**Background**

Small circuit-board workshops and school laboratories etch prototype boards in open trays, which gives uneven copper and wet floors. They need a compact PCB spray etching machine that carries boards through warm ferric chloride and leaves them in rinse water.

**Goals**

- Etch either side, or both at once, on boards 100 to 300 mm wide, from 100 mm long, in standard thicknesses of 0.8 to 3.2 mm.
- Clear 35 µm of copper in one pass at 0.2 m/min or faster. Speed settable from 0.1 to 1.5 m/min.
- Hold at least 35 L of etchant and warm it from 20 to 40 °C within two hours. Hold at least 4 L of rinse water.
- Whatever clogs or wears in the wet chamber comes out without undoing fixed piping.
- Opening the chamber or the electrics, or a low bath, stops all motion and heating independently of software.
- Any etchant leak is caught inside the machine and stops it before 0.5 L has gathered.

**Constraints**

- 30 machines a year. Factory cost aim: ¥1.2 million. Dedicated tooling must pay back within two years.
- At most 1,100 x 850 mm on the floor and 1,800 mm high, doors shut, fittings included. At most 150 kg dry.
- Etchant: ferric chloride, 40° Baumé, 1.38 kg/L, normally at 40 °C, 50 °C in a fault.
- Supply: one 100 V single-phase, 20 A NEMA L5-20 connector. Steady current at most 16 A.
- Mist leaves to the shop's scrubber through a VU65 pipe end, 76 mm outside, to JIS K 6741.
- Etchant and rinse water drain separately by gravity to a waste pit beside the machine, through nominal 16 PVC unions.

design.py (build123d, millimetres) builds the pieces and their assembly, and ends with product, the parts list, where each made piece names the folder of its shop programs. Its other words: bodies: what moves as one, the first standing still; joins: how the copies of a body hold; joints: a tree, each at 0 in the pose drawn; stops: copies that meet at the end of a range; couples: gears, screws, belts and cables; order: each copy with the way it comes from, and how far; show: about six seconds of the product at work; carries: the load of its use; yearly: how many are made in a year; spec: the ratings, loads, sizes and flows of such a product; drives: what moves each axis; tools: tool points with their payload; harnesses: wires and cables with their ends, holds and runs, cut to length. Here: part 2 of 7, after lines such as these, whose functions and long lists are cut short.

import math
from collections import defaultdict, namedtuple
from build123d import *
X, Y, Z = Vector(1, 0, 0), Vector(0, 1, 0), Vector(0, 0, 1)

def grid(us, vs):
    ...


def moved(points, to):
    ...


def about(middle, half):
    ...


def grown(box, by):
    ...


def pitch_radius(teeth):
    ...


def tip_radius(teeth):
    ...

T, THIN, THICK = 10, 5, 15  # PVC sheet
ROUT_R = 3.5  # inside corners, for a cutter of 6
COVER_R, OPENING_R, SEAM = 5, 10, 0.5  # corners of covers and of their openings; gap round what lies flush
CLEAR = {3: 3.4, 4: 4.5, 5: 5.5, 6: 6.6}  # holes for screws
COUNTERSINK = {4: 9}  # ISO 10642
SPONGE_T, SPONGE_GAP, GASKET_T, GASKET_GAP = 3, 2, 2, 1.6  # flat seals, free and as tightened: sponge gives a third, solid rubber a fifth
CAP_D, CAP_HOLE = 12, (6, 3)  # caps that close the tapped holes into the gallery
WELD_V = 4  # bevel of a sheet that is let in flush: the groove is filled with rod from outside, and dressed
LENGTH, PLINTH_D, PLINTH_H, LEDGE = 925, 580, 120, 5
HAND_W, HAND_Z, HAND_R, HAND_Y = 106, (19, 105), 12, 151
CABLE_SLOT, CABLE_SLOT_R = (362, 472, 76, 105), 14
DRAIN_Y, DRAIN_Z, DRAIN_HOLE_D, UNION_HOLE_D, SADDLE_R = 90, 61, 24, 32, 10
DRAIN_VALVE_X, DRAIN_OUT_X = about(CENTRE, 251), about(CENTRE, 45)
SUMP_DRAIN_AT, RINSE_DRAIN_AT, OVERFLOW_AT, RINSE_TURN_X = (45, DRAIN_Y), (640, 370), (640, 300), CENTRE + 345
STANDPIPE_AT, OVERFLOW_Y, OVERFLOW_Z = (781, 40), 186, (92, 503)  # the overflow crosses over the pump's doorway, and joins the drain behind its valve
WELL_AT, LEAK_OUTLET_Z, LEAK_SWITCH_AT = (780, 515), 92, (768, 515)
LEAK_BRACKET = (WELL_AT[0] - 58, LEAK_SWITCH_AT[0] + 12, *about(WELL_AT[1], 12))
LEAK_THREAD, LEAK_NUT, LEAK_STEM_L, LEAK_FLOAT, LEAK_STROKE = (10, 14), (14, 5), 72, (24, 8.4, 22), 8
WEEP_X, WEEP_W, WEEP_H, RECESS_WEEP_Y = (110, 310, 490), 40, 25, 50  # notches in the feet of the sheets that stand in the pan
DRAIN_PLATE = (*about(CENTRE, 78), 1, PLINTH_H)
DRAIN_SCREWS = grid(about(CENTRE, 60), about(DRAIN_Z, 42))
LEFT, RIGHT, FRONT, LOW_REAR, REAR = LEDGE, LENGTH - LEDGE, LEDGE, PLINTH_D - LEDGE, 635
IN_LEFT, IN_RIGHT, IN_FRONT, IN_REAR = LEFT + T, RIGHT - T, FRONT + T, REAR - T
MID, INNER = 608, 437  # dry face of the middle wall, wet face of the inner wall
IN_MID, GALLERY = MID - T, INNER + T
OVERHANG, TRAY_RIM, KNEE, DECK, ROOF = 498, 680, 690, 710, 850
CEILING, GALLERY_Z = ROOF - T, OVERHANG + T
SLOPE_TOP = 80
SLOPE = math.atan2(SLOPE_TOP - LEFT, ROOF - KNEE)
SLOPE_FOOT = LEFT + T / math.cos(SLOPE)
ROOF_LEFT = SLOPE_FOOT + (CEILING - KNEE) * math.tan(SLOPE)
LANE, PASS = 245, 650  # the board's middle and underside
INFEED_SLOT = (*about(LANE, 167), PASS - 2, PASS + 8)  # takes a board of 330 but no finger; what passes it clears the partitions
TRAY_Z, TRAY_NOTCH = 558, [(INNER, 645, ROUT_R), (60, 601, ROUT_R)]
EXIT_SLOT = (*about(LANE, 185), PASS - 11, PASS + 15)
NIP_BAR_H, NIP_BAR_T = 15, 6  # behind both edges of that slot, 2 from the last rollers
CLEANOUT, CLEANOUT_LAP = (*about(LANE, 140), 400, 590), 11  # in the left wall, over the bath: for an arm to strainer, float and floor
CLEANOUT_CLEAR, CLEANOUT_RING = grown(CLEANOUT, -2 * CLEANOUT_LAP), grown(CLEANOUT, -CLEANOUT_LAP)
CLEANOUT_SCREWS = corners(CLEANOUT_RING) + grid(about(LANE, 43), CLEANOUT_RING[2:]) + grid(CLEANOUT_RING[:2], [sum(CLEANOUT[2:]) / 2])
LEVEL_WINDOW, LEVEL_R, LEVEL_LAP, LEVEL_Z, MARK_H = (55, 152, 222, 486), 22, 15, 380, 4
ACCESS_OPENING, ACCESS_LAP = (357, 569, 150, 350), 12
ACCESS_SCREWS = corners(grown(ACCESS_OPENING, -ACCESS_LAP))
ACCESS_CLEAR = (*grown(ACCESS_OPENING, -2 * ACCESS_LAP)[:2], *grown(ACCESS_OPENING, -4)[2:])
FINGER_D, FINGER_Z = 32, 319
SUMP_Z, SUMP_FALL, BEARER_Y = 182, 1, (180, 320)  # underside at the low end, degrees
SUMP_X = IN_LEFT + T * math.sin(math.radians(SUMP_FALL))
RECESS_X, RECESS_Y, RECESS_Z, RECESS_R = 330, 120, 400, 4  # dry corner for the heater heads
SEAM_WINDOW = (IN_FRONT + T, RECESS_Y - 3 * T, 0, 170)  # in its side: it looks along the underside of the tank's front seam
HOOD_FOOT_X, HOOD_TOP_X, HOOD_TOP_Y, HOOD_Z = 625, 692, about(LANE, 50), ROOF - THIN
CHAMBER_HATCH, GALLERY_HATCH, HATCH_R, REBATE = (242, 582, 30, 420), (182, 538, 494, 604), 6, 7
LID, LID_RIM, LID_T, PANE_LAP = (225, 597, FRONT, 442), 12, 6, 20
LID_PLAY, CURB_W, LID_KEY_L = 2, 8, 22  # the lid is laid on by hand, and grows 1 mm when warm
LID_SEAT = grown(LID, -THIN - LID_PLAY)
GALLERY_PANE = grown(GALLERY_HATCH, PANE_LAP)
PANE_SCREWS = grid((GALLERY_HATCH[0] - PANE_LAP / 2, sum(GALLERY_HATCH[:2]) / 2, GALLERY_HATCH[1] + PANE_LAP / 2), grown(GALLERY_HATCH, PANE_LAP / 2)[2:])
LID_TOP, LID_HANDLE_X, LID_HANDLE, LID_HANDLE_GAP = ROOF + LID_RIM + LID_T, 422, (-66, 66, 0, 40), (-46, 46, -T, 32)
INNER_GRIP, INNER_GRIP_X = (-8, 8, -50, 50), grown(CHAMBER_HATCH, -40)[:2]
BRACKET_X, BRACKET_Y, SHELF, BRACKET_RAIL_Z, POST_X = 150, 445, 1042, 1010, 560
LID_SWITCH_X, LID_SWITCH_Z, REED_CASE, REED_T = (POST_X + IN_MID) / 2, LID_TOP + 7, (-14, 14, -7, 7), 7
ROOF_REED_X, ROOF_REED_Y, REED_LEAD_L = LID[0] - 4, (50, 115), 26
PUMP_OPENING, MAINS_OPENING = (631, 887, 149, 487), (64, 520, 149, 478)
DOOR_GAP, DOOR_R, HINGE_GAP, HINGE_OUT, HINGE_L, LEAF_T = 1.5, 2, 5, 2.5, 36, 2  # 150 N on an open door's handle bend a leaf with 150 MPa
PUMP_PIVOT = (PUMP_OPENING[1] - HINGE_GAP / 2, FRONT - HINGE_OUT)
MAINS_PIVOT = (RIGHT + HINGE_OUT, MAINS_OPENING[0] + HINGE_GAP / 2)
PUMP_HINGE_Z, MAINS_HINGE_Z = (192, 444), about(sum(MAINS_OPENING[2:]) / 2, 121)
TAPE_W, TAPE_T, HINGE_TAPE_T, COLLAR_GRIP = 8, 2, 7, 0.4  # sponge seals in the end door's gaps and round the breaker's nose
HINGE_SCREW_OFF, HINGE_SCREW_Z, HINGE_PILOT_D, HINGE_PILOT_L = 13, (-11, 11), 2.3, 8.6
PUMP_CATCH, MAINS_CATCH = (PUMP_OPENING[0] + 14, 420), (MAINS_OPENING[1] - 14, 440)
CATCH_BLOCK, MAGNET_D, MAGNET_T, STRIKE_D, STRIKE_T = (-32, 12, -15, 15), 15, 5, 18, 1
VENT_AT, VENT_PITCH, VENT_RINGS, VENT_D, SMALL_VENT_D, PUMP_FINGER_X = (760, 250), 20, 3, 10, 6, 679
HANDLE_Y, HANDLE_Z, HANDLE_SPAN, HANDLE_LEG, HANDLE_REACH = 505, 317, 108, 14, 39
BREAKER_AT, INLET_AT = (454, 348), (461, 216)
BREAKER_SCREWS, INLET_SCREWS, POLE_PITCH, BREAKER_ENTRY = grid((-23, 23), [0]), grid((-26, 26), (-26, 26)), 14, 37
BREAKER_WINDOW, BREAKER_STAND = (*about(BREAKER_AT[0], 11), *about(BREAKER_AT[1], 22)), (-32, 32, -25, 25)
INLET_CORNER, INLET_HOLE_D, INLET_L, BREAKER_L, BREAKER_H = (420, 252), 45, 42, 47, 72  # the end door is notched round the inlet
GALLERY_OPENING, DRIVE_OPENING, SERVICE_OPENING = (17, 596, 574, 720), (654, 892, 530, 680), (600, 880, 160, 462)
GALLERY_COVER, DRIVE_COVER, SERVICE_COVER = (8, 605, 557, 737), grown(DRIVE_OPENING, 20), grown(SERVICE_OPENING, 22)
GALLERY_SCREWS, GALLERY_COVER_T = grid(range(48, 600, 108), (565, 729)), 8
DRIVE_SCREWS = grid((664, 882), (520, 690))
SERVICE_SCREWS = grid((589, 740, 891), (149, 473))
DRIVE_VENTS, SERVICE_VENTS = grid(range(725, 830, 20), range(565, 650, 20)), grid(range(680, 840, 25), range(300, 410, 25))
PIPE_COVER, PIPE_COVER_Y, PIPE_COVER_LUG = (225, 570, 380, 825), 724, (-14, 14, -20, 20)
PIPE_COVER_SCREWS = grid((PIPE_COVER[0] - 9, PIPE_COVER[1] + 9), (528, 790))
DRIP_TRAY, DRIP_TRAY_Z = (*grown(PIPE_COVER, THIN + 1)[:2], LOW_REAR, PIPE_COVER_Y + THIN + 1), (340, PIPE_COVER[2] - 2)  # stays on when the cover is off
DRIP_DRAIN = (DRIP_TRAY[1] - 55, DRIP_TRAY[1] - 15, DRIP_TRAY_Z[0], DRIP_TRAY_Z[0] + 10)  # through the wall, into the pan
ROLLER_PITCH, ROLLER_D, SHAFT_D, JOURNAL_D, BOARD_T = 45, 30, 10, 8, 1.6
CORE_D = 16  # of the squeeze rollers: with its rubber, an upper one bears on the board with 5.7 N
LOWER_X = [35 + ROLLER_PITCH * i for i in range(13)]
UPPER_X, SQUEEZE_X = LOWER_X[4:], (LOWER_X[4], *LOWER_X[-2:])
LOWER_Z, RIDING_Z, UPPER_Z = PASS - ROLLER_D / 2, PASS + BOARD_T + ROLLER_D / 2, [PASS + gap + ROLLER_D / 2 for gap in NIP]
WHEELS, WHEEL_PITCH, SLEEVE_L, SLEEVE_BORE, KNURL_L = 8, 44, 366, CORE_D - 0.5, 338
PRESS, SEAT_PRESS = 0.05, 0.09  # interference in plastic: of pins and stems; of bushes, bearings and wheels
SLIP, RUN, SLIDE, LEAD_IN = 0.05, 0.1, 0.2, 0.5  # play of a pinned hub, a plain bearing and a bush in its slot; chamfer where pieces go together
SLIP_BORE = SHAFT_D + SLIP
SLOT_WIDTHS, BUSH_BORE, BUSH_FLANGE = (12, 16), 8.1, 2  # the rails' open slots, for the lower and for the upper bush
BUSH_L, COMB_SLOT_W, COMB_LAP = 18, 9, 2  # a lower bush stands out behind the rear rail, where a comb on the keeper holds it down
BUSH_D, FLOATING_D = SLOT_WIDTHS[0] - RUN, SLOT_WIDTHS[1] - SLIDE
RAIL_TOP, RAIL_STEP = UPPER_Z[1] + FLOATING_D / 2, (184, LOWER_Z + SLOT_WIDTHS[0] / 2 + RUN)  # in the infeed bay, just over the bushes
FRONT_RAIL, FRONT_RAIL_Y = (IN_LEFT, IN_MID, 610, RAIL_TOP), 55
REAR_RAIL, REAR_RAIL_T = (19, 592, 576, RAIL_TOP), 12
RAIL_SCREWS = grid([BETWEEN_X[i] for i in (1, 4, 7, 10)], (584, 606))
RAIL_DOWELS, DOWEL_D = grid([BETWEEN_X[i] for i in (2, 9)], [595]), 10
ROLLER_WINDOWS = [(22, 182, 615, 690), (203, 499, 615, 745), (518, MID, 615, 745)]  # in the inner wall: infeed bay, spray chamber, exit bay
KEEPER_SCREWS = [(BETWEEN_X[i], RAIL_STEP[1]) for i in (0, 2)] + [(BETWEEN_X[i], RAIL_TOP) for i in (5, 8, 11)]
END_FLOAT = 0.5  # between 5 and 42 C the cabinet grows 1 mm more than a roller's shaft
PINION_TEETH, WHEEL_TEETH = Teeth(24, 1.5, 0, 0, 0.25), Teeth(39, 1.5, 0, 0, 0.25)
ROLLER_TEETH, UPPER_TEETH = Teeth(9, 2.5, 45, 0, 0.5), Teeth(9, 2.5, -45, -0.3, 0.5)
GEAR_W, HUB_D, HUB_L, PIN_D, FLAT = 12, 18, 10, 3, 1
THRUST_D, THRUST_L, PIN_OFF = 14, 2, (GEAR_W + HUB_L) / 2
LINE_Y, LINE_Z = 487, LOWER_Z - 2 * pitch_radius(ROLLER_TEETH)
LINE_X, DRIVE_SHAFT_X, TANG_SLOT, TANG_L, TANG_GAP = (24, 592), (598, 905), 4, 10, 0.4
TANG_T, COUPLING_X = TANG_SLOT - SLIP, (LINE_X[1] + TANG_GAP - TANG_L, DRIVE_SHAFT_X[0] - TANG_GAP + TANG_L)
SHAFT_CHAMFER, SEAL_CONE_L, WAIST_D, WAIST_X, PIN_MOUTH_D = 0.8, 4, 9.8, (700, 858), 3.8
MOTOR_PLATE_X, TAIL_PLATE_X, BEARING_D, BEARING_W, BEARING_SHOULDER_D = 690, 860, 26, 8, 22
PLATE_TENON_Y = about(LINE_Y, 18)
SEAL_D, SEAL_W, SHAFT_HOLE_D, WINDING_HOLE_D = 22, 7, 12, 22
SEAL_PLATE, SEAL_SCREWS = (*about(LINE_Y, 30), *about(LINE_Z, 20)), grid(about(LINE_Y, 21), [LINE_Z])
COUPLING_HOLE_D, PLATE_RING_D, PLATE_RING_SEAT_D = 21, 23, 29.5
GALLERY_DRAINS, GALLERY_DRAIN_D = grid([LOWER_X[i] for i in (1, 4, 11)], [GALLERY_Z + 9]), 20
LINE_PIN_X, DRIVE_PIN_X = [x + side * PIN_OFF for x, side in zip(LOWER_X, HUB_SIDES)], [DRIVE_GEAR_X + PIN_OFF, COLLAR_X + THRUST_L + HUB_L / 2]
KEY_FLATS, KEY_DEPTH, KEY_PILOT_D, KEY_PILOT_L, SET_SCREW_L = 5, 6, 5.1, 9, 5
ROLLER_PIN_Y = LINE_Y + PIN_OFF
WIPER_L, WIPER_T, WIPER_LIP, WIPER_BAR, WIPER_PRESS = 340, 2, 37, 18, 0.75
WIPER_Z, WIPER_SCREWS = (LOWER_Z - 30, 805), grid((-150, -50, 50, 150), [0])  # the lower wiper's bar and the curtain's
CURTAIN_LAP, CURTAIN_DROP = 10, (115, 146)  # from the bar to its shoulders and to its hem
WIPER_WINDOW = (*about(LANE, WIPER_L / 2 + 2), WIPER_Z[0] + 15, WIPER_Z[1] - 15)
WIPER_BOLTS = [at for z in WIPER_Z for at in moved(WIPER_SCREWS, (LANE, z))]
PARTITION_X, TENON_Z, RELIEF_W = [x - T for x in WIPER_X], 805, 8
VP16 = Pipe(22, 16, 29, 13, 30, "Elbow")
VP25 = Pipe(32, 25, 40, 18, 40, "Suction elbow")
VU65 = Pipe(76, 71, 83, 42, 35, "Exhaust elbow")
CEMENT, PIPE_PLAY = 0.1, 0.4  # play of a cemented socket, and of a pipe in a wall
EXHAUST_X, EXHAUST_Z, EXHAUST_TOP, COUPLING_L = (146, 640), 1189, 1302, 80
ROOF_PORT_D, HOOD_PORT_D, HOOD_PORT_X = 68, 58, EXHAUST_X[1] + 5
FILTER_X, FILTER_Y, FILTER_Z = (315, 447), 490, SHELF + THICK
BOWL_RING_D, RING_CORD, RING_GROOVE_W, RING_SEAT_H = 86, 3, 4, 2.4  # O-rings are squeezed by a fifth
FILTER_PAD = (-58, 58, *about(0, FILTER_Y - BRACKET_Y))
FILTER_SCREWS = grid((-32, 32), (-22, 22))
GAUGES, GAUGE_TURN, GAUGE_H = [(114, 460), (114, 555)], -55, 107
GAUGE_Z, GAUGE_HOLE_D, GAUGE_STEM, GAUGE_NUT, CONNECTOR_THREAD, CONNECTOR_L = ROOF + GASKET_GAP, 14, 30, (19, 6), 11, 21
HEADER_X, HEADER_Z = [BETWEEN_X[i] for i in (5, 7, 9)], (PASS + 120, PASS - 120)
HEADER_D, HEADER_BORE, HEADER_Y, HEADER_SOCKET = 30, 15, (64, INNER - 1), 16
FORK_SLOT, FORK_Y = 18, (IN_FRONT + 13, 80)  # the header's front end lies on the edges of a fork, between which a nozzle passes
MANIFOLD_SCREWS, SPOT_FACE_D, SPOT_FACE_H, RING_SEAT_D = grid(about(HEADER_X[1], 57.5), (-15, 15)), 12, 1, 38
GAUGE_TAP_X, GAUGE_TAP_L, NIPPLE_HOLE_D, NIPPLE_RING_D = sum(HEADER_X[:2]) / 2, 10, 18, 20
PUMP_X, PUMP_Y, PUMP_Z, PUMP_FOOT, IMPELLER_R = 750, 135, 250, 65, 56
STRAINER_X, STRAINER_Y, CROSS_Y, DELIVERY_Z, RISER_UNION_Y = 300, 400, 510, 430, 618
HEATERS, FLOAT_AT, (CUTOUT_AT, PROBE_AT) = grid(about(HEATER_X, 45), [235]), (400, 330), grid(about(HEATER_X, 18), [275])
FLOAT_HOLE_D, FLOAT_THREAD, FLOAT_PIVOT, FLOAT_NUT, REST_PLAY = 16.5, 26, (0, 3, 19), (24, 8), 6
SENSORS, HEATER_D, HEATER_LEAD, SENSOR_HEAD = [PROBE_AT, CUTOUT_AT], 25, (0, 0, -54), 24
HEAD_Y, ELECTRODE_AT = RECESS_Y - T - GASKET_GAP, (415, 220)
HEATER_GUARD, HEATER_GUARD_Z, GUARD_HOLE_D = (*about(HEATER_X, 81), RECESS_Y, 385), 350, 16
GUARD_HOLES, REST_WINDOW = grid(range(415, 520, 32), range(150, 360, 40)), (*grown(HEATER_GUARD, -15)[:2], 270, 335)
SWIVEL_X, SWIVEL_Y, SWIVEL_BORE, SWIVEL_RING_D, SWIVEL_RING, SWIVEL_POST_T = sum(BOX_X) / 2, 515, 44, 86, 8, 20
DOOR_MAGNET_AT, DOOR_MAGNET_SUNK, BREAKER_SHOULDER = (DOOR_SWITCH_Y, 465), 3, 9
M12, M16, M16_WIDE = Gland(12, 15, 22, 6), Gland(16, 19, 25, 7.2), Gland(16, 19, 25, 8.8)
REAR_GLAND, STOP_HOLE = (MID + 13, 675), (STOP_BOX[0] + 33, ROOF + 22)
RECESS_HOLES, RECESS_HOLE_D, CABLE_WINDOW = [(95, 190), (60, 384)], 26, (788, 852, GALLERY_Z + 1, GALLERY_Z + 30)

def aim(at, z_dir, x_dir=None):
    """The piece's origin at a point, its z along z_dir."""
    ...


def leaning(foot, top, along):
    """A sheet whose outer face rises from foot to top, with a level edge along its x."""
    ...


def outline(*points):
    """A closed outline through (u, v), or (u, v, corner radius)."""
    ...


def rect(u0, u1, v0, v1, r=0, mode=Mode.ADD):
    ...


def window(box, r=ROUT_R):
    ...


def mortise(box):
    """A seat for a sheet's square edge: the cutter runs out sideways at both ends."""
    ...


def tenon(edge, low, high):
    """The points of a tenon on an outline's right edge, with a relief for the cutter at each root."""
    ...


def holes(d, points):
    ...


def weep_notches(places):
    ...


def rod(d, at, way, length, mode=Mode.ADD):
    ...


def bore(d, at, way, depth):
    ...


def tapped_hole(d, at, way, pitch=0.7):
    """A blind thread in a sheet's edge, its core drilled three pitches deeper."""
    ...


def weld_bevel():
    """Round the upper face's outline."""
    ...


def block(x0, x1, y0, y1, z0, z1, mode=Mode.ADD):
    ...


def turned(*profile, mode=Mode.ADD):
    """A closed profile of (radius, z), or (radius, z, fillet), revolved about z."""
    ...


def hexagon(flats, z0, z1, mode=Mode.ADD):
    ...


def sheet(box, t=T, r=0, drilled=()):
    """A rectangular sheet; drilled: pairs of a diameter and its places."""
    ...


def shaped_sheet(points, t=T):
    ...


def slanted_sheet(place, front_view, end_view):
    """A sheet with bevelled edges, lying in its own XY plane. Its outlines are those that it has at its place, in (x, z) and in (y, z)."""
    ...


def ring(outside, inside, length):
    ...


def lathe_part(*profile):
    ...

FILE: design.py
def make_plinth_rear():
    return sheet((0, LENGTH, 0, PLINTH_H), drilled=[(VP16.d + PIPE_PLAY, [(WELL_AT[0], LEAK_OUTLET_Z)])])


def make_leak_well():
    with BuildPart() as p:
        add(ring(VU65.d, VU65.bore, PLINTH_H - T))
        bore(VP16.d + CEMENT, (0, 0, LEAK_OUTLET_Z - T), Y, VU65.d)
    return p.part


def make_leak_bracket():
    return sheet(LEAK_BRACKET, THIN, r=COVER_R, drilled=[(LEAK_THREAD[0] + SEAM, [LEAK_SWITCH_AT])])


def make_plinth_end():
    with BuildPart() as p:
        with BuildSketch():
            rect(T, PLINTH_D - T, 0, PLINTH_H)
            window((*about(HAND_Y, HAND_W / 2), *HAND_Z), HAND_R)
            window(CABLE_SLOT, CABLE_SLOT_R)
        extrude(amount=T)
    return p.part


def make_plinth_rib():
    with BuildPart() as p:
        with BuildSketch():
            rect(T, PLINTH_D - T, T, PLINTH_H - T)
            window((*about(DRAIN_Y, DRAIN_HOLE_D / 2), DRAIN_Z - VP16.d / 2, PLINTH_H + T), SADDLE_R)  # saddle for the drain pipe
            window((*about(OVERFLOW_Y, UNION_HOLE_D / 2), DRAIN_Z - THIN, PLINTH_H + T), SADDLE_R)  # way for the overflow
        extrude(amount=T)
    return p.part


def make_drain_plate():
    return sheet(DRAIN_PLATE, r=6, drilled=[(VP16.socket_d + CEMENT, grid(DRAIN_OUT_X, [DRAIN_Z])), (CLEAR[5], DRAIN_SCREWS)])


# ---------------------------------------------------------------- Cabinet
SKYLINE = [(MID, ROOF), (SLOPE_TOP, ROOF), (LEFT, KNEE)]
END_FOOT = [(IN_FRONT, PLINTH_H), (LOW_REAR, PLINTH_H), (LOW_REAR, OVERHANG, ROUT_R), (IN_REAR, OVERHANG)]
SLOPE_PLACE = leaning((LEFT, IN_REAR, KNEE), (SLOPE_TOP, IN_REAR, ROOF), -Y)
HOOD_FACE_PLACE = leaning((HOOD_FOOT_X, IN_FRONT, TRAY_RIM), (HOOD_TOP_X, IN_FRONT, HOOD_Z), Y)
HOOD_FRONT_PLACE = leaning((MID, IN_FRONT, TRAY_RIM), (MID, HOOD_TOP_Y[0], HOOD_Z), X)
HOOD_REAR_PLACE = leaning((MID, INNER, TRAY_RIM), (MID, HOOD_TOP_Y[1], HOOD_Z), -X)
HEADERS = [(x, z) for z in HEADER_Z for x in HEADER_X]
MANIFOLD_BOLTS = [(x, z + dz) for z in HEADER_Z for x, dz in MANIFOLD_SCREWS]
CAPPED_HOLES = GALLERY_SCREWS + PIPE_COVER_SCREWS + MANIFOLD_BOLTS


def hinge_pilots(u, heights):
    for z in heights:
        for dz in HINGE_SCREW_Z:
            bore(HINGE_PILOT_D, (u, z + dz, 0), Z, HINGE_PILOT_L)


def make_front_wall():
    with BuildPart() as p:
        with BuildSketch():
            outline((LEFT, PLINTH_H), (RIGHT, PLINTH_H), (RIGHT, TRAY_RIM), (MID, TRAY_RIM, ROUT_R), *SKYLINE)
            window(LEVEL_WINDOW, LEVEL_R)
            window(ACCESS_OPENING)
            window(PUMP_OPENING)
        extrude(amount=T)
        hinge_pilots(PUMP_PIVOT[0] + HINGE_SCREW_OFF, PUMP_HINGE_Z)
    return p.part


def make_left_wall():
    with BuildPart() as p:
        with BuildSketch():
            outline(*END_FOOT, (IN_REAR, KNEE), (IN_FRONT, KNEE))
            window(INFEED_SLOT)
            window(CLEANOUT, OPENING_R)
        extrude(amount=T)
    return p.part


def cleanout_border(grow, t, hole):
    with BuildPart() as p:
        with BuildSketch():
            rect(*grown(CLEANOUT, grow), OPENING_R)
            window(CLEANOUT_CLEAR, OPENING_R)
            holes(hole, CLEANOUT_SCREWS)
        extrude(amount=t)
    return p.part


def make_cleanout_frame():
    return cleanout_border(CLEANOUT_LAP, T, 5)


def make_cleanout_gasket():
    return cleanout_border(-SEAM, SPONGE_T, CLEAR[5])


def make_cleanout_cover():
    return sheet(grown(CLEANOUT, -SEAM), T - SPONGE_GAP, r=OPENING_R, drilled=[(CLEAR[5], CLEANOUT_SCREWS)])


def end_opening(gap, hinge_gap, r, mode):
    front, rear, low, high = grown(MAINS_OPENING, -gap)
    front, y, z = front - gap + hinge_gap, INLET_CORNER[0] - gap, INLET_CORNER[1] + gap
    with BuildSketch(mode=Mode.PRIVATE) as shape:
        outline((front, low, r), (y, low, r), (y, z, ROUT_R), (rear, z, r), (rear, high, r), (front, high, r))
    add(shape.sketch, mode=mode)


def make_right_wall():
    with BuildPart() as p:
        with BuildSketch():
            outline(*END_FOOT, (IN_REAR, DECK), (INNER, DECK), *TRAY_NOTCH, (TRAY_NOTCH[1][0], TRAY_RIM), (IN_FRONT, TRAY_RIM))
            end_opening(0, 0, ROUT_R, Mode.SUBTRACT)
            holes(INLET_HOLE_D, [INLET_AT])
            holes(4, moved(INLET_SCREWS, INLET_AT))
            holes(WINDING_HOLE_D, [(LINE_Y, LINE_Z)])  # the drive shaft goes in here, and is wound by hand through it
        extrude(amount=T)
        hinge_pilots(MAINS_PIVOT[1] - HINGE_SCREW_OFF, MAINS_HINGE_Z)
    return p.part


def make_lower_rear_wall():
    with BuildPart() as p:
        with BuildSketch():
            rect(IN_LEFT, IN_RIGHT, PLINTH_H, OVERHANG)
            window(SERVICE_OPENING, OPENING_R)
            window(DRIP_DRAIN)
            holes(5, SERVICE_SCREWS)
            holes(VP16.d + PIPE_PLAY, [(FILTER_X[1], DELIVERY_Z)])
        extrude(amount=T)
    return p.part


def gallery_opening():
    """One corner is cut back to the slope."""
    left, right, low, high = GALLERY_OPENING
    with BuildSketch(mode=Mode.PRIVATE) as shape:
        outline(*((u, v, ROUT_R) for u, v in [(left, low), (right, low), (right, high), (left + (high - KNEE) * math.tan(SLOPE), high), (left, KNEE)]))
    add(shape.sketch, mode=Mode.SUBTRACT)


def make_upper_rear_wall():
    with BuildPart() as p:
        with BuildSketch():
            outline((LEFT, OVERHANG), (RIGHT, OVERHANG), (RIGHT, DECK), (MID, DECK, ROUT_R), *SKYLINE)
            gallery_opening()
            window(DRIVE_OPENING, OPENING_R)
            holes(5, CAPPED_HOLES + DRIVE_SCREWS)
            holes(HEADER_D + PIPE_PLAY, HEADERS)
            holes(NIPPLE_HOLE_D, grid([GAUGE_TAP_X], HEADER_Z))
            holes(M16.thread, [REAR_GLAND])
        extrude(amount=T)
    return p.part


def make_middle_wall():
    with BuildPart() as p:
        with BuildSketch():
            outline((IN_FRONT, PLINTH_H), (GALLERY, PLINTH_H), (GALLERY, OVERHANG, ROUT_R), (IN_REAR, OVERHANG), (IN_REAR, ROOF), (IN_FRONT, ROOF))
            window(EXIT_SLOT)
            weep_notches([RECESS_WEEP_Y])
            holes(COUPLING_HOLE_D, [(LINE_Y, LINE_Z)])
            holes(5, SEAL_SCREWS)
            holes(RECESS_HOLE_D, RECESS_HOLES)  # heater and sensor cables
            holes(16, [ELECTRODE_AT])
        extrude(amount=T)
        bore(PLATE_RING_SEAT_D, (LINE_Y, LINE_Z, T), -Z, RING_SEAT_H)  # for the O-ring under the seal plate
    return p.part


def make_nip_bar():
    """Stands square to a last roller where that runs in behind the exit slot's edge, and leaves no room for a fingertip."""
    return sheet((*grown(EXIT_SLOT, 3)[:2], 0, NIP_BAR_H), NIP_BAR_T)


def make_inner_wall():
    with BuildPart() as p:
        with BuildSketch():
            outline((IN_LEFT, PLINTH_H), (IN_MID, PLINTH_H), (IN_MID, CEILING), (ROOF_LEFT, CEILING),
                    (IN_LEFT, KNEE - (SLOPE_FOOT - IN_LEFT) / math.tan(SLOPE)))
            for box in ROLLER_WINDOWS:
                window(box)
            holes(4, RAIL_SCREWS)
            holes(DOWEL_D + CEMENT, RAIL_DOWELS)
            holes(HEADER_D + PIPE_PLAY, HEADERS)
            holes(GALLERY_DRAIN_D, GALLERY_DRAINS)  # the gallery drains to the sump
            holes(VP25.d + CEMENT, [(STRAINER_X, PUMP_Z)])
            weep_notches(WEEP_X)
            for x in PARTITION_X:
                mortise((x, x + T, TENON_Z, ROOF + T))
        extrude(amount=T)
    return p.part


def make_slope():
    """Welded from inside, before the roof goes on, and in the grooves at its foot and sides."""
    section = [(LEFT, KNEE), (SLOPE_FOOT, KNEE), (ROOF_LEFT, CEILING), (ROOF_LEFT, ROOF), (SLOPE_TOP, ROOF)]
    with BuildPart() as p:
        add(slanted_sheet(SLOPE_PLACE, section, [(IN_FRONT, DECK - 50), (IN_REAR, DECK - 50), (IN_REAR, SHELF), (IN_FRONT, SHELF)]))
        chamfer(p.faces().sort_by(Axis.Z)[-1].edges().sort_by(Axis.Y)[:3], WELD_V)
    return p.part


def make_roof():
    with BuildPart() as p:
        with BuildSketch():
            rect(ROOF_LEFT, IN_MID, IN_FRONT, IN_REAR)
            window(CHAMBER_HATCH, HATCH_R)
            window(GALLERY_HATCH, HATCH_R)
            holes(ROOF_PORT_D, [(EXHAUST_X[0], LANE)])
            holes(GAUGE_HOLE_D, GAUGES)
            holes(4, PANE_SCREWS)
        extrude(amount=T)
        weld_bevel()
        with BuildSketch(Plane.XY.offset(T)):
            rect(*grown(CHAMBER_HATCH, REBATE), HATCH_R + REBATE)
        extrude(amount=-THIN, mode=Mode.SUBTRACT)
        with BuildSketch(Plane.XY.offset(T)):  # for the lids' reeds and their leads, which are potted in
            front, rear, left, right = grown(REED_CASE, 1)
            for y in ROOF_REED_Y:
                rect(ROOF_REED_X + left, ROOF_REED_X + right, y + front, y + rear + REED_LEAD_L, ROUT_R)
        extrude(amount=-REED_T, mode=Mode.SUBTRACT)
    return p.part


def make_sump_floor():
    end, step, drain = ((x - SUMP_X) / math.cos(math.radians(SUMP_FALL)) for x in (IN_MID, RECESS_X, SUMP_DRAIN_AT[0]))
    with BuildPart() as p:
        with BuildSketch():
            outline((0, IN_FRONT), (step, IN_FRONT), (step, RECESS_Y, RECESS_R), (end, RECESS_Y), (end, INNER), (0, INNER))
            holes(VP16.d + PIPE_PLAY, [(drain, DRAIN_Y)])
        extrude(amount=T)
    return p.part


def make_sump_bearer():
    rise = (IN_MID - SUMP_X) * math.tan(math.radians(SUMP_FALL))
    with BuildPart() as p:
        with BuildSketch():
            outline((SUMP_X, PLINTH_H), (IN_MID, PLINTH_H), (IN_MID, SUMP_Z + rise), (SUMP_X, SUMP_Z))
            weep_notches(WEEP_X)
        extrude(amount=T)
    return p.part


def make_recess_wall():
    with BuildPart() as p:
        add(sheet((RECESS_X, IN_MID, PLINTH_H, RECESS_Z), drilled=[(36, HEATERS), (16, SENSORS), (FLOAT_HOLE_D, [FLOAT_AT])]))
        fillet(p.edges().filter_by(Axis.Y).group_by(Axis.X)[0].sort_by(Axis.Z)[0], RECESS_R)  # lies in the sump floor's corner
    return p.part


def make_recess_side():
    with BuildPart() as p:
        with BuildSketch():
            rect(IN_FRONT, RECESS_Y - T, PLINTH_H, RECESS_Z)
            window(SEAM_WINDOW, OPENING_R)
        extrude(amount=T)
    return p.part


def make_recess_roof():
    return sheet((RECESS_X, IN_MID, IN_FRONT, RECESS_Y))


def make_cover_frame():
    with BuildPart() as p:
        with BuildSketch():
            rect(*grown(ACCESS_OPENING, ACCESS_LAP))
            window(ACCESS_CLEAR, HATCH_R)
            holes(5, ACCESS_SCREWS)
        extrude(amount=T)
    return p.part


def make_access_cover():
    finger = (sum(ACCESS_OPENING[:2]) / 2, FINGER_Z)
    return sheet(grown(ACCESS_OPENING, -SEAM), r=ROUT_R, drilled=[(CLEAR[5], ACCESS_SCREWS), (FINGER_D, [finger])])


def make_level_pane():
    return sheet(grown(LEVEL_WINDOW, LEVEL_LAP), THIN, r=25)


def make_level_mark():
    return sheet((*grown(LEVEL_WINDOW, -SEAM)[:2], *about(LEVEL_Z, MARK_H / 2)), THIN)


def make_partition():
    """Ends the spray chamber. Hung by its tenon in the inner wall's top edge, it holds the front rail level with the rear one. A hand passes its window."""
    with BuildPart() as p:
        with BuildSketch():
            outline((IN_FRONT, OVERHANG), (INNER, OVERHANG), *tenon(INNER, TENON_Z, CEILING)[:5], (IN_FRONT, CEILING))
            window(WIPER_WINDOW)
            holes(4, WIPER_BOLTS)
            mortise((FRONT_RAIL_Y - THICK, FRONT_RAIL_Y, *FRONT_RAIL[2:]))
        extrude(amount=T)
    return p.part


def make_header_rest():
    """Lies level on the front wall, with a fork for each header of a bank."""
    (root, tip), slot, prong = FORK_Y, FORK_SLOT / 2, FORK_SLOT / 2 + T
    half = [(prong, root, ROUT_R), (prong, tip), (slot, tip), (slot, root, ROUT_R)]
    fork = half + [(-u, *rest) for u, *rest in reversed(half)]
    forks = [(x + u, *rest) for x in reversed(HEADER_X) for u, *rest in fork]
    return shaped_sheet([(HEADER_X[0] - prong, IN_FRONT), (HEADER_X[-1] + prong, IN_FRONT), *forks[1:-1]])


def make_wiper():
    return sheet((*about(0, WIPER_L / 2), -WIPER_BAR / 2, WIPER_LIP), WIPER_T, r=2, drilled=[(CLEAR[4], WIPER_SCREWS)])


def make_curtain():
    """Hangs over a partition's window and on the upper squeeze roller; it is lifted to reach the bay beyond."""
    hem, (shoulder, drop) = WIPER_L / 2, CURTAIN_DROP
    half = [(hem + CURTAIN_LAP, -WIPER_BAR / 2), (hem + CURTAIN_LAP, shoulder), (hem, shoulder), (hem, drop)]
    with BuildPart() as p:
        with BuildSketch():
            outline(*((u, v, 2) for u, v in half), *((-u, v, 2) for u, v in reversed(half)))
            holes(CLEAR[4], WIPER_SCREWS)
        extrude(amount=WIPER_T)
    return p.part


def make_wiper_bar():
    return sheet((*about(0, WIPER_L / 2), *about(0, WIPER_BAR / 2)), r=2, drilled=[(CLEAR[4], WIPER_SCREWS)])


def make_heater_rest():
    """Stands on the sloping sump floor and carries the guard. The quartz tubes hang from their glands alone: they may lean 1.3 degrees in its holes."""
    fall, (left, right) = math.radians(SUMP_FALL), HEATER_GUARD[:2]
    foot = [(x, SUMP_Z + T / math.cos(fall) + (x - SUMP_X) * math.tan(fall)) for x in (left, right)]
    with BuildPart() as p:
        with BuildSketch():
            outline(*foot, (right, HEATER_GUARD_Z), (left, HEATER_GUARD_Z))
            holes(HEATER_D + 2 * REST_PLAY, HEATERS)
            window(REST_WINDOW, OPENING_R)
        extrude(amount=T)
    return p.part


def make_heater_guard():
    """Keeps a dropped board off the quartz tubes and the float."""
    return sheet(HEATER_GUARD, THIN, drilled=[(GUARD_HOLE_D, GUARD_HOLES)])


def make_gallery_floor():
    return sheet((IN_LEFT, IN_MID, GALLERY, IN_REAR))


def make_drive_floor():
    with BuildPart() as p:
        with BuildSketch():
            rect(MID, IN_RIGHT, GALLERY, IN_REAR)
            for x in (MOTOR_PLATE_X, TAIL_PLATE_X):
                mortise((x, x + T, *PLATE_TENON_Y))
        extrude(amount=T)
    return p.part


def make_deck():
    return sheet((MID, IN_RIGHT, GALLERY, IN_REAR), drilled=[(SWIVEL_BORE, [(SWIVEL_X, SWIVEL_Y)])])


def make_tray_back():
    with BuildPart() as p:
        with BuildSketch():
            rect(MID, IN_RIGHT, OVERHANG, DECK)
            window(CABLE_WINDOW)  # under the tray
        extrude(amount=T)
    return p.part


def make_tray_floor():
    return sheet((MID, IN_RIGHT, IN_FRONT, INNER), drilled=[(VP16.d + PIPE_PLAY, [RINSE_DRAIN_AT, STANDPIPE_AT])])


def hood_strip(foot, top, inward):
    """Section of a slanted hood sheet with level edges, from its outer face's foot and top."""
    width = inward * THIN * math.hypot(top - foot, HOOD_Z - TRAY_RIM) / (HOOD_Z - TRAY_RIM)
    return [(foot, TRAY_RIM), (top, HOOD_Z), (top + width, HOOD_Z), (foot + width, TRAY_RIM)]


HOOD_FACE = hood_strip(HOOD_FOOT_X, HOOD_TOP_X, -1)
HOOD_ROOM = [(MID, TRAY_RIM), (MID, HOOD_Z), *HOOD_FACE[2:]]


def make_hood_face():
    return slanted_sheet(HOOD_FACE_PLACE, HOOD_FACE, [(IN_FRONT, TRAY_RIM), (INNER, TRAY_RIM), (HOOD_TOP_Y[1], HOOD_Z), (HOOD_TOP_Y[0], HOOD_Z)])


def make_hood_front():
    return slanted_sheet(HOOD_FRONT_PLACE, HOOD_ROOM, hood_strip(IN_FRONT, HOOD_TOP_Y[0], 1))


def make_hood_rear():
    return slanted_sheet(HOOD_REAR_PLACE, HOOD_ROOM, hood_strip(INNER, HOOD_TOP_Y[1], -1))


def make_hood_top():
    return sheet((MID, HOOD_TOP_X, *HOOD_TOP_Y), THIN, drilled=[(HOOD_PORT_D, [(HOOD_PORT_X, LANE)])])


def make_hood_lip():
    return sheet((IN_FRONT, INNER, EXIT_SLOT[3], TRAY_RIM), THIN)


def make_bracket_cheek():
    return sheet((BRACKET_Y, REAR, ROOF, SHELF - T))


def make_bracket_front():
    left = BRACKET_X + T
    with BuildPart() as p:
        with BuildSketch():
            outline((left, BRACKET_RAIL_Z), (POST_X, BRACKET_RAIL_Z, ROUT_R), (POST_X, ROOF), (IN_MID, ROOF), (IN_MID, SHELF - T), (left, SHELF - T))
        extrude(amount=T)
        with BuildSketch(Plane((LID_SWITCH_X, LID_SWITCH_Z, 0))):  # a pocket that brings the lid switch within 8 of its magnet
            rect(*grown(REED_CASE, 1), ROUT_R)
        extrude(amount=REED_T, mode=Mode.SUBTRACT)
    return p.part


def make_bracket_rear():
    return sheet((BRACKET_X + T, IN_MID, BRACKET_RAIL_Z, SHELF - T))


FILTER_BOLTS = [at for x in FILTER_X for at in moved(FILTER_SCREWS, (x, FILTER_Y))]


def make_filter_shelf():
    return sheet((BRACKET_X, MID, BRACKET_Y, REAR), drilled=[(CLEAR[5], FILTER_BOLTS)])


def make_filter_pad():
    return sheet(FILTER_PAD, THICK, r=COVER_R, drilled=[(CLEAR[5], FILTER_SCREWS)])


def gallery_flange():
    """The outline of cover and gasket, one corner cut back to the slope, and their screw holes."""
    left, right, low, high = GALLERY_COVER
    outline((left, low, COVER_R), (right, low, COVER_R), (right, high, COVER_R),
            (LEFT + (high - KNEE) * math.tan(SLOPE), high), (left, KNEE + (left - LEFT) / math.tan(SLOPE)))
    holes(CLEAR[5], GALLERY_SCREWS)


def make_gallery_cover():
    with BuildPart() as p:
        with BuildSketch():
            gallery_flange()
        extrude(amount=GALLERY_COVER_T)
    return p.part


def make_gallery_gasket():
    with BuildPart() as p:
        with BuildSketch():
            gallery_flange()
            gallery_opening()
        extrude(amount=SPONGE_T)
    return p.part


def make_screw_cap():
    with BuildPart() as p:
        rod(CAP_D, (0, 0, 0), Z, THIN)
        bore(CAP_HOLE[0], (0, 0, 0), Z, CAP_HOLE[1])
    return p.part


def make_drive_cover():
    return sheet(DRIVE_COVER, THIN, r=COVER_R, drilled=[(CLEAR[5], DRIVE_SCREWS), (SMALL_VENT_D, DRIVE_VENTS)])


def make_service_cover():
    return sheet(SERVICE_COVER, THIN, r=COVER_R, drilled=[(CLEAR[5], SERVICE_SCREWS), (VENT_D, SERVICE_VENTS)])


def make_pipe_cover_back():
    return sheet(PIPE_COVER, THIN)


def make_pipe_cover_side():
    low, high, back, step = *PIPE_COVER[2:], PIPE_COVER_Y - THIN, OVERHANG - THIN
    front, (under, over) = REAR + T, grown(GALLERY_COVER, THIN)[2:]
    notch = [(front, over), (front + THIN, over, ROUT_R), (front + THIN, under, ROUT_R), (front, under)]
    return shaped_sheet([(LOW_REAR + T, low), (back, low), (back, high), (front, high), *notch, (front, step, ROUT_R), (LOW_REAR + T, step)], THIN)


def make_pipe_cover_lug():
    return sheet(PIPE_COVER_LUG, drilled=[(CLEAR[5], [(0, 0)])])


def make_drip_tray_floor():
    return sheet(DRIP_TRAY, THIN)


def make_drip_tray_rim():
    return sheet((*DRIP_TRAY[:2], *DRIP_TRAY_Z), THIN)


def make_drip_tray_side():
    return sheet((DRIP_TRAY[2], DRIP_TRAY[3] - THIN, *DRIP_TRAY_Z), THIN)

# ---------------------------------------------------------------- Doors and lids
def make_pump_door():
    left, right, low, high = grown(PUMP_OPENING, -DOOR_GAP)
    rows = range(-VENT_RINGS, VENT_RINGS + 1)
    diamond = [(i * VENT_PITCH, k * VENT_PITCH) for i, k in grid(rows, rows) if abs(i) + abs(k) <= VENT_RINGS]
    with BuildPart() as p:
        with BuildSketch():
            rect(left, PUMP_OPENING[1] - HINGE_GAP, low, high, DOOR_R)
            holes(VENT_D, moved(diamond, VENT_AT))
            holes(FINGER_D, [(PUMP_FINGER_X, FINGER_Z)])
        extrude(amount=T)
        hinge_pilots(PUMP_PIVOT[0] - HINGE_SCREW_OFF, PUMP_HINGE_Z)
        bore(STRIKE_D + 2 * CEMENT, (*PUMP_CATCH, 0), Z, STRIKE_T)
    return p.part


def make_end_door():
    with BuildPart() as p:
        with BuildSketch():
            end_opening(DOOR_GAP, HINGE_GAP, DOOR_R, Mode.ADD)
            window(BREAKER_WINDOW, DOOR_R)
            holes(CLEAR[4], grid([HANDLE_Y], about(HANDLE_Z, HANDLE_SPAN / 2)))
        extrude(amount=T)
        hinge_pilots(MAINS_PIVOT[1] + HINGE_SCREW_OFF, MAINS_HINGE_Z)
        bore(STRIKE_D + 2 * CEMENT, (*MAINS_CATCH, 0), Z, STRIKE_T)
        with BuildSketch(Plane((*DOOR_MAGNET_AT, 0))):
            rect(*grown(REED_CASE, SEAM), DOOR_R)
        extrude(amount=DOOR_MAGNET_SUNK, mode=Mode.SUBTRACT)
    return p.part


def make_door_seal():
    """Sponge tape on the end door's edges, from the hinge side round to the hinge side."""
    with BuildPart() as p:
        with BuildSketch():
            end_opening(DOOR_GAP, 0, DOOR_R, Mode.ADD)
            offset(amount=TAPE_T)
            end_opening(DOOR_GAP, 0, DOOR_R, Mode.SUBTRACT)
            rect(0, MAINS_OPENING[0] + HINGE_GAP, 0, ROOF, mode=Mode.SUBTRACT)
        extrude(amount=TAPE_W)
    return p.part


def make_hinge_seal(length):
    """Sponge tape on the wall's edge, beside the hinges; the door shuts onto it."""
    return sheet((0, HINGE_TAPE_T, 0, length), TAPE_W)


def make_breaker_collar():
    with BuildPart() as p:
        with BuildSketch():
            rect(*grown(BREAKER_WINDOW, T), COVER_R)
            window(grown(BREAKER_WINDOW, -1 - COLLAR_GRIP), SEAM)
        extrude(amount=SPONGE_T)
    return p.part


def hinge_leaf(side):
    """A cranked leaf that passes through the door's gap and lies on the inner face."""
    back, edge = HINGE_OUT + T, HINGE_GAP / 2
    with BuildSketch() as section:
        outline(*((side * x, y) for x, y in [(edge - LEAF_T, 0), (edge, 0), (edge, back), (20, back), (20, back + LEAF_T), (edge - LEAF_T, back + LEAF_T)]))
        Circle(3)
    extrude(section.sketch, HINGE_L / 2, both=True)
    for z in HINGE_SCREW_Z:
        bore(3.2, (side * HINGE_SCREW_OFF, back, z), Y, LEAF_T)


def make_hinge_frame_leaf():
    with BuildPart() as p:
        hinge_leaf(1)
        Cylinder(3.2, 12.2, mode=Mode.SUBTRACT)
        Cylinder(1.5, HINGE_L, mode=Mode.SUBTRACT)
    return p.part


def make_hinge_door_leaf():
    with BuildPart() as p:
        hinge_leaf(-1)
        for way in (Z, -Z):
            bore(6.4, way * 6, way, HINGE_L)
        Cylinder(1.55, HINGE_L, mode=Mode.SUBTRACT)
    return p.part


def make_hinge_pin():
    end = HINGE_L / 2
    return lathe_part((0, -end), (1.5, -end), (1.5, end), (2.2, end), (2.2, end + 1), (0, end + 1))


def make_catch_block():
    with BuildPart() as p:
        block(*CATCH_BLOCK, 0, T)
        bore(MAGNET_D + CEMENT, (0, 0, 0), Z, MAGNET_T)
    return p.part


def make_catch_magnet():
    return ring(MAGNET_D, 0, MAGNET_T)


def make_catch_strike():
    return ring(STRIKE_D, 0, STRIKE_T)


def make_door_handle():
    left, right = about(0, (HANDLE_SPAN + HANDLE_LEG) / 2)
    with BuildPart() as p:
        with BuildSketch():
            outline((left, 0), (right, 0), (right, HANDLE_REACH, COVER_R), (left, HANDLE_REACH, COVER_R))
            window((left + HANDLE_LEG, right - HANDLE_LEG, -T, HANDLE_REACH - T), COVER_R)
        extrude(amount=T)
        for x in about(0, HANDLE_SPAN / 2):
            tapped_hole(4, (x, 0, T / 2), Y)
    return p.part


def make_lid_pane():
    return sheet(LID, LID_T)


def make_lid_long_rim():
    return sheet((*LID[:2], 0, LID_RIM), THIN)


def make_lid_cross_rim():
    return sheet((LID[2] + THIN, LID[3] - THIN, 0, LID_RIM), THIN)


def make_lid_curb():
    """Stands inside the lid's rim, and keeps the lid's magnet at its switch."""
    return sheet((LID_SEAT[0], LID_SEAT[1] - LID_KEY_L, 0, CURB_W), THIN, r=3)


def make_lid_key():
    """In the lid's rear right corner, beyond the curb's end. With the lid the wrong way round it stands on the front curb."""
    return sheet((-LID_KEY_L, 0, 0, LID_RIM))


def make_lid_handle():
    with BuildPart() as p:
        with BuildSketch():
            rect(*LID_HANDLE)
            window(LID_HANDLE_GAP)
        extrude(amount=T)
    return p.part


def make_inner_lid():
    return sheet(grown(CHAMBER_HATCH, REBATE - LID_PLAY / 2), THIN, r=HATCH_R + REBATE)


def make_inner_lid_grip():
    return sheet(INNER_GRIP, r=3)


def make_gallery_pane():
    """A fixed guard, through which the gears are seen."""
    with BuildPart() as p:
        with BuildSketch():
            rect(*GALLERY_PANE)
        extrude(amount=LID_T)
        with Locations(*((x, y, LID_T) for x, y in PANE_SCREWS)):
            CounterSinkHole(CLEAR[4] / 2, COUNTERSINK[4] / 2, counter_sink_angle=90)
    return p.part


def pane_border(t):
    with BuildPart() as p:
        with BuildSketch():
            rect(*GALLERY_PANE)
            window(GALLERY_HATCH, HATCH_R)
            holes(CLEAR[4], PANE_SCREWS)
        extrude(amount=t)
    return p.part


def make_pane_frame():
    return pane_border(LID_RIM - SPONGE_GAP)


def make_pane_gasket():
    return pane_border(SPONGE_T)


def gear_section(teeth, phase=0):
    """Involute teeth of 20 degrees, square to the axis; a tooth points along x, turned by phase."""
    pitch, tip, pressure = pitch_radius(teeth), tip_radius(teeth), math.atan(math.tan(math.radians(20)) / math.cos(math.radians(teeth.helix)))
    base, root = pitch * math.cos(pressure), tip - 2.25 * teeth.module
    foot = base if base > root + 0.3 else root - 0.2
    thick = math.pi * pitch / teeth.count + 2 * teeth.shift * teeth.module * math.tan(pressure) - teeth.backlash / 2

    def flank(r, side):
        roll = math.acos(min(base / r, 1))
        half = thick / pitch / 2 + math.tan(pressure) - pressure - math.tan(roll) + roll
        return r * math.cos(half), side * r * math.sin(half)

    with BuildSketch() as tooth:
        with BuildLine():
            for side in (-1, 1):
                Spline(*(flank(foot + (tip - foot) * f, side) for f in (0, 0.2, 0.45, 0.7, 1)))
            RadiusArc(flank(tip, -1), flank(tip, 1), -tip)
            Polyline(flank(foot, -1), flank(root - 1, -1), flank(root - 1, 1), flank(foot, 1))
        make_face()
    with BuildSketch() as section:
        Circle(root)
        with PolarLocations(0, teeth.count, phase):
            add(tooth.sketch)
    return section.sketch


def helical_teeth(teeth=ROLLER_TEETH):
    """Teeth about z = 0, with a hub above them."""
    twist = math.degrees(GEAR_W * math.tan(math.radians(teeth.helix)) / pitch_radius(teeth))
    face = Pos(0, 0, -GEAR_W / 2) * gear_section(teeth, -twist / 2).face()
    add(Solid.extrude_linear_with_rotation(face, (0, 0, -GEAR_W / 2), (0, 0, GEAR_W), twist))
    rod(HUB_D, (0, 0, GEAR_W / 2), Z, HUB_L)


def pinned_bore(z, d=SLIP_BORE, way=Y):
    Cylinder(d / 2, 80, mode=Mode.SUBTRACT)
    bore(PIN_D - PRESS, Z * z - way * HUB_D, way, 2 * HUB_D)


def make_roller_gear():
    with BuildPart() as p:
        helical_teeth()
        pinned_bore(PIN_OFF, JOURNAL_D, X)
    return p.part


def make_line_gear():
    with BuildPart() as p:
        helical_teeth()
        pinned_bore(PIN_OFF)
    return p.part


def make_upper_gear():
    with BuildPart() as p:
        helical_teeth(UPPER_TEETH)
        pinned_bore(PIN_OFF, JOURNAL_D, X)
    return p.part


def make_drive_gear():
    with BuildPart() as p:
        extrude(gear_section(WHEEL_TEETH), GEAR_W / 2, both=True)
        rod(HUB_D, (0, 0, GEAR_W / 2), Z, HUB_L)
        rod(THRUST_D, (0, 0, GEAR_W / 2 + HUB_L), Z, THRUST_L)  # bears on the bearing's inner ring
        pinned_bore(PIN_OFF)
    return p.part


def make_motor_pinion():
    with BuildPart() as p:
        extrude(gear_section(PINION_TEETH), GEAR_W / 2, both=True)
        rod(HUB_D, (0, 0, GEAR_W / 2), Z, HUB_L)
        Cylinder(SHAFT_D / 2, 80, mode=Mode.SUBTRACT)
        bore(4, (0, 0, PIN_OFF), X, HUB_D)  # set screw, on the motor shaft's flat
    return p.part


def make_shaft_collar():
    with BuildPart() as p:
        rod(THRUST_D, (0, 0, 0), Z, THRUST_L)
        rod(HUB_D, (0, 0, THRUST_L), Z, HUB_L)
        pinned_bore(THRUST_L + HUB_L / 2)
    return p.part


def make_gear_pin():
    with BuildPart() as p:
        Cylinder(PIN_D / 2, HUB_D - 1)
        chamfer(p.edges().filter_by(GeomType.CIRCLE), 0.3)
    return p.part


def pin_holes(places):
    """Across a shaft, both mouths countersunk."""
    r, mouth, top = PIN_D / 2, PIN_MOUTH_D / 2 + 1, SHAFT_D / 2 + 1
    throat = top - mouth + r
    cutter = lathe_part((0, -top), (mouth, -top), (r, -throat), (r, throat), (mouth, top), (0, top))
    with Locations(*(aim(Z * z, Y) for z in places)):
        add(cutter, mode=Mode.SUBTRACT)


def tang(z, way):
    """Two flats from z upward, square to that way."""
    with BuildSketch(Plane((0, 0, z), way, Z)) as flats:
        with GridLocations(SHAFT_D + TANG_T, 0, 2, 1):
            Rectangle(SHAFT_D, 2 * SHAFT_D)
    extrude(flats.sketch, TANG_L, mode=Mode.SUBTRACT)


def line_shaft_blank():
    start, end = LINE_X
    with BuildPart() as p:
        with BuildSketch(Plane.XY.offset((start + end) / 2)):
            Circle(SHAFT_D / 2)
        extrude(amount=(end - start) / 2, both=True)
        chamfer(p.edges().filter_by(GeomType.CIRCLE), SHAFT_CHAMFER)
    return p.part


def make_line_shaft():
    with BuildPart() as p:
        add(line_shaft_blank())
        pin_holes(LINE_PIN_X)
        tang(LINE_X[1] - TANG_L, X)
    return p.part


def drive_shaft_blank():
    """The nose passes the seal without touching, and a cone of 14 degrees opens the lip. The waist passes the tail bearing."""
    (start, end), r, c, nose, waist = DRIVE_SHAFT_X, SHAFT_D / 2, SHAFT_CHAMFER, JOURNAL_D / 2, WAIST_D / 2
    return lathe_part((0, start), (nose - LEAD_IN, start), (nose, start + LEAD_IN), (nose, start + TANG_L), (r, start + TANG_L + SEAL_CONE_L),
                      (r, WAIST_X[0]), (waist, WAIST_X[0]), (waist, WAIST_X[1]), (r, WAIST_X[1]), (r, end - c), (r - c, end), (0, end))


def make_drive_shaft():
    start, end = DRIVE_SHAFT_X
    pilot, floor = KEY_PILOT_D / 2, end - KEY_PILOT_L
    with BuildPart() as p:
        add(drive_shaft_blank())
        pin_holes(DRIVE_PIN_X)
        tang(start, Y)
        hexagon(KEY_FLATS, end - KEY_DEPTH, end, Mode.SUBTRACT)  # for a hexagon key, ISO 2936
        turned((0, end), (0, floor - 0.6 * pilot), (pilot, floor), (pilot, end), mode=Mode.SUBTRACT)
    return p.part


def make_coupling_block():
    start, end = COUPLING_X
    with BuildPart() as p:
        rod(HUB_D, (0, 0, start), Z, end - start)
        block(*about(0, TANG_SLOT / 2), -HUB_D, HUB_D, start, start + TANG_L, Mode.SUBTRACT)
        block(-HUB_D, HUB_D, *about(0, TANG_SLOT / 2), end - TANG_L, end, Mode.SUBTRACT)
    return p.part


def make_seal_plate():
    """Its wide screw holes let it centre on the shaft before it is tightened."""
    with BuildPart() as p:
        add(sheet(SEAL_PLATE, THICK, r=COVER_R, drilled=[(SHAFT_HOLE_D, [(LINE_Y, LINE_Z)]), (CLEAR[6], SEAL_SCREWS)]))
        bore(SEAL_D, (LINE_Y, LINE_Z, THICK), -Z, SEAL_W)  # seat of a 10 x 22 x 7 lip seal, ISO 6194
    return p.part


def roller_shaft(d):
    """Journals at both ends, shoulders against the bushes, a straight knurl under the tread and a hole for the gear's pin. Its z is the machine's y."""
    start, front, rear = FRONT_RAIL_Y - 13, FRONT_RAIL_Y + BUSH_FLANGE + END_FLOAT, GALLERY - BUSH_FLANGE - END_FLOAT
    small, large, end = (JOURNAL_D - SLIP) / 2, d / 2, ROLLER_PIN_Y + HUB_L / 2 + 1
    with BuildPart() as p:
        turned((0, start), (small - LEAD_IN, start), (small, start + LEAD_IN), (small, front), (large - 0.3, front), (large, front + 1), (large, rear),
               (small, rear), (small, end - LEAD_IN), (small - LEAD_IN, end), (0, end))
        bore(PIN_D, (-SHAFT_D, 0, ROLLER_PIN_Y), X, 2 * SHAFT_D)
    return p.part


def make_wheel_shaft():
    return roller_shaft(SHAFT_D)


def make_squeeze_shaft():
    return roller_shaft(CORE_D)


def make_conveyor_wheel():
    """Moulded: a crowned rim, a web that lets the spray through, and a hub."""
    hole, rim = (SHAFT_D - SEAT_PRESS) / 2, ROLLER_D / 2
    side = [(hole, 3), (6.9, 3), (7, 0.8, 0.6), (rim - 2.2, 0.8, 0.6), (rim - 2, 2), (rim - 0.05, 2)]
    with BuildPart() as p:
        turned(*((r, -z, *blend) for r, z, *blend in side), (rim, 0), *reversed(side))
        with PolarLocations(10, 5):
            Cylinder(2, 4, mode=Mode.SUBTRACT)
    return p.part


def make_squeeze_sleeve():
    """Solid EPDM of 40 Shore A, trued to the wheels' diameter, so that the board has one speed."""
    return ring(ROLLER_D, SLEEVE_BORE, SLEEVE_L)


def flanged_bush(outside, length):
    hole, seat = BUSH_BORE / 2, outside / 2
    return lathe_part((hole, LEAD_IN - BUSH_FLANGE), (hole + LEAD_IN / 2, -BUSH_FLANGE), (seat + 2, -BUSH_FLANGE), (seat + 2, 0), (seat, 0),
                      (seat, length - LEAD_IN), (seat - LEAD_IN / 2, length), (hole, length))


def make_roller_bush():
    return flanged_bush(BUSH_D, BUSH_L)


def make_floating_bush():
    return flanged_bush(FLOATING_D, REAR_RAIL_T)


def slotted_rail(left, right, foot):
    """A rail's outline over the points of its foot, with open slots: a narrow one for each lower bush, and over it a wider one for the upper bush."""
    (step_x, step_z), (narrow, wide), depth = RAIL_STEP, SLOT_WIDTHS, 2 * ROLLER_D
    outline(*foot, (right, RAIL_TOP), (step_x, RAIL_TOP), (step_x, step_z, ROUT_R), (left, step_z))
    ledge = UPPER_Z[0] - math.sqrt(FLOATING_D ** 2 - narrow ** 2) / 2  # where the two slots meet, and the upper bush rests
    for xs, width, floor in ((LOWER_X, narrow, LOWER_Z - BUSH_D / 2), (UPPER_X, wide, ledge + (math.sqrt(wide ** 2 - narrow ** 2) - wide) / 2)):
        with Locations(*grid(xs, [floor + depth / 2])):
            SlotOverall(depth, width, rotation=90, mode=Mode.SUBTRACT)


def keeper_threads(thickness):
    for at in KEEPER_SCREWS:
        tapped_hole(5, (*at, thickness / 2), -Y, 0.8)
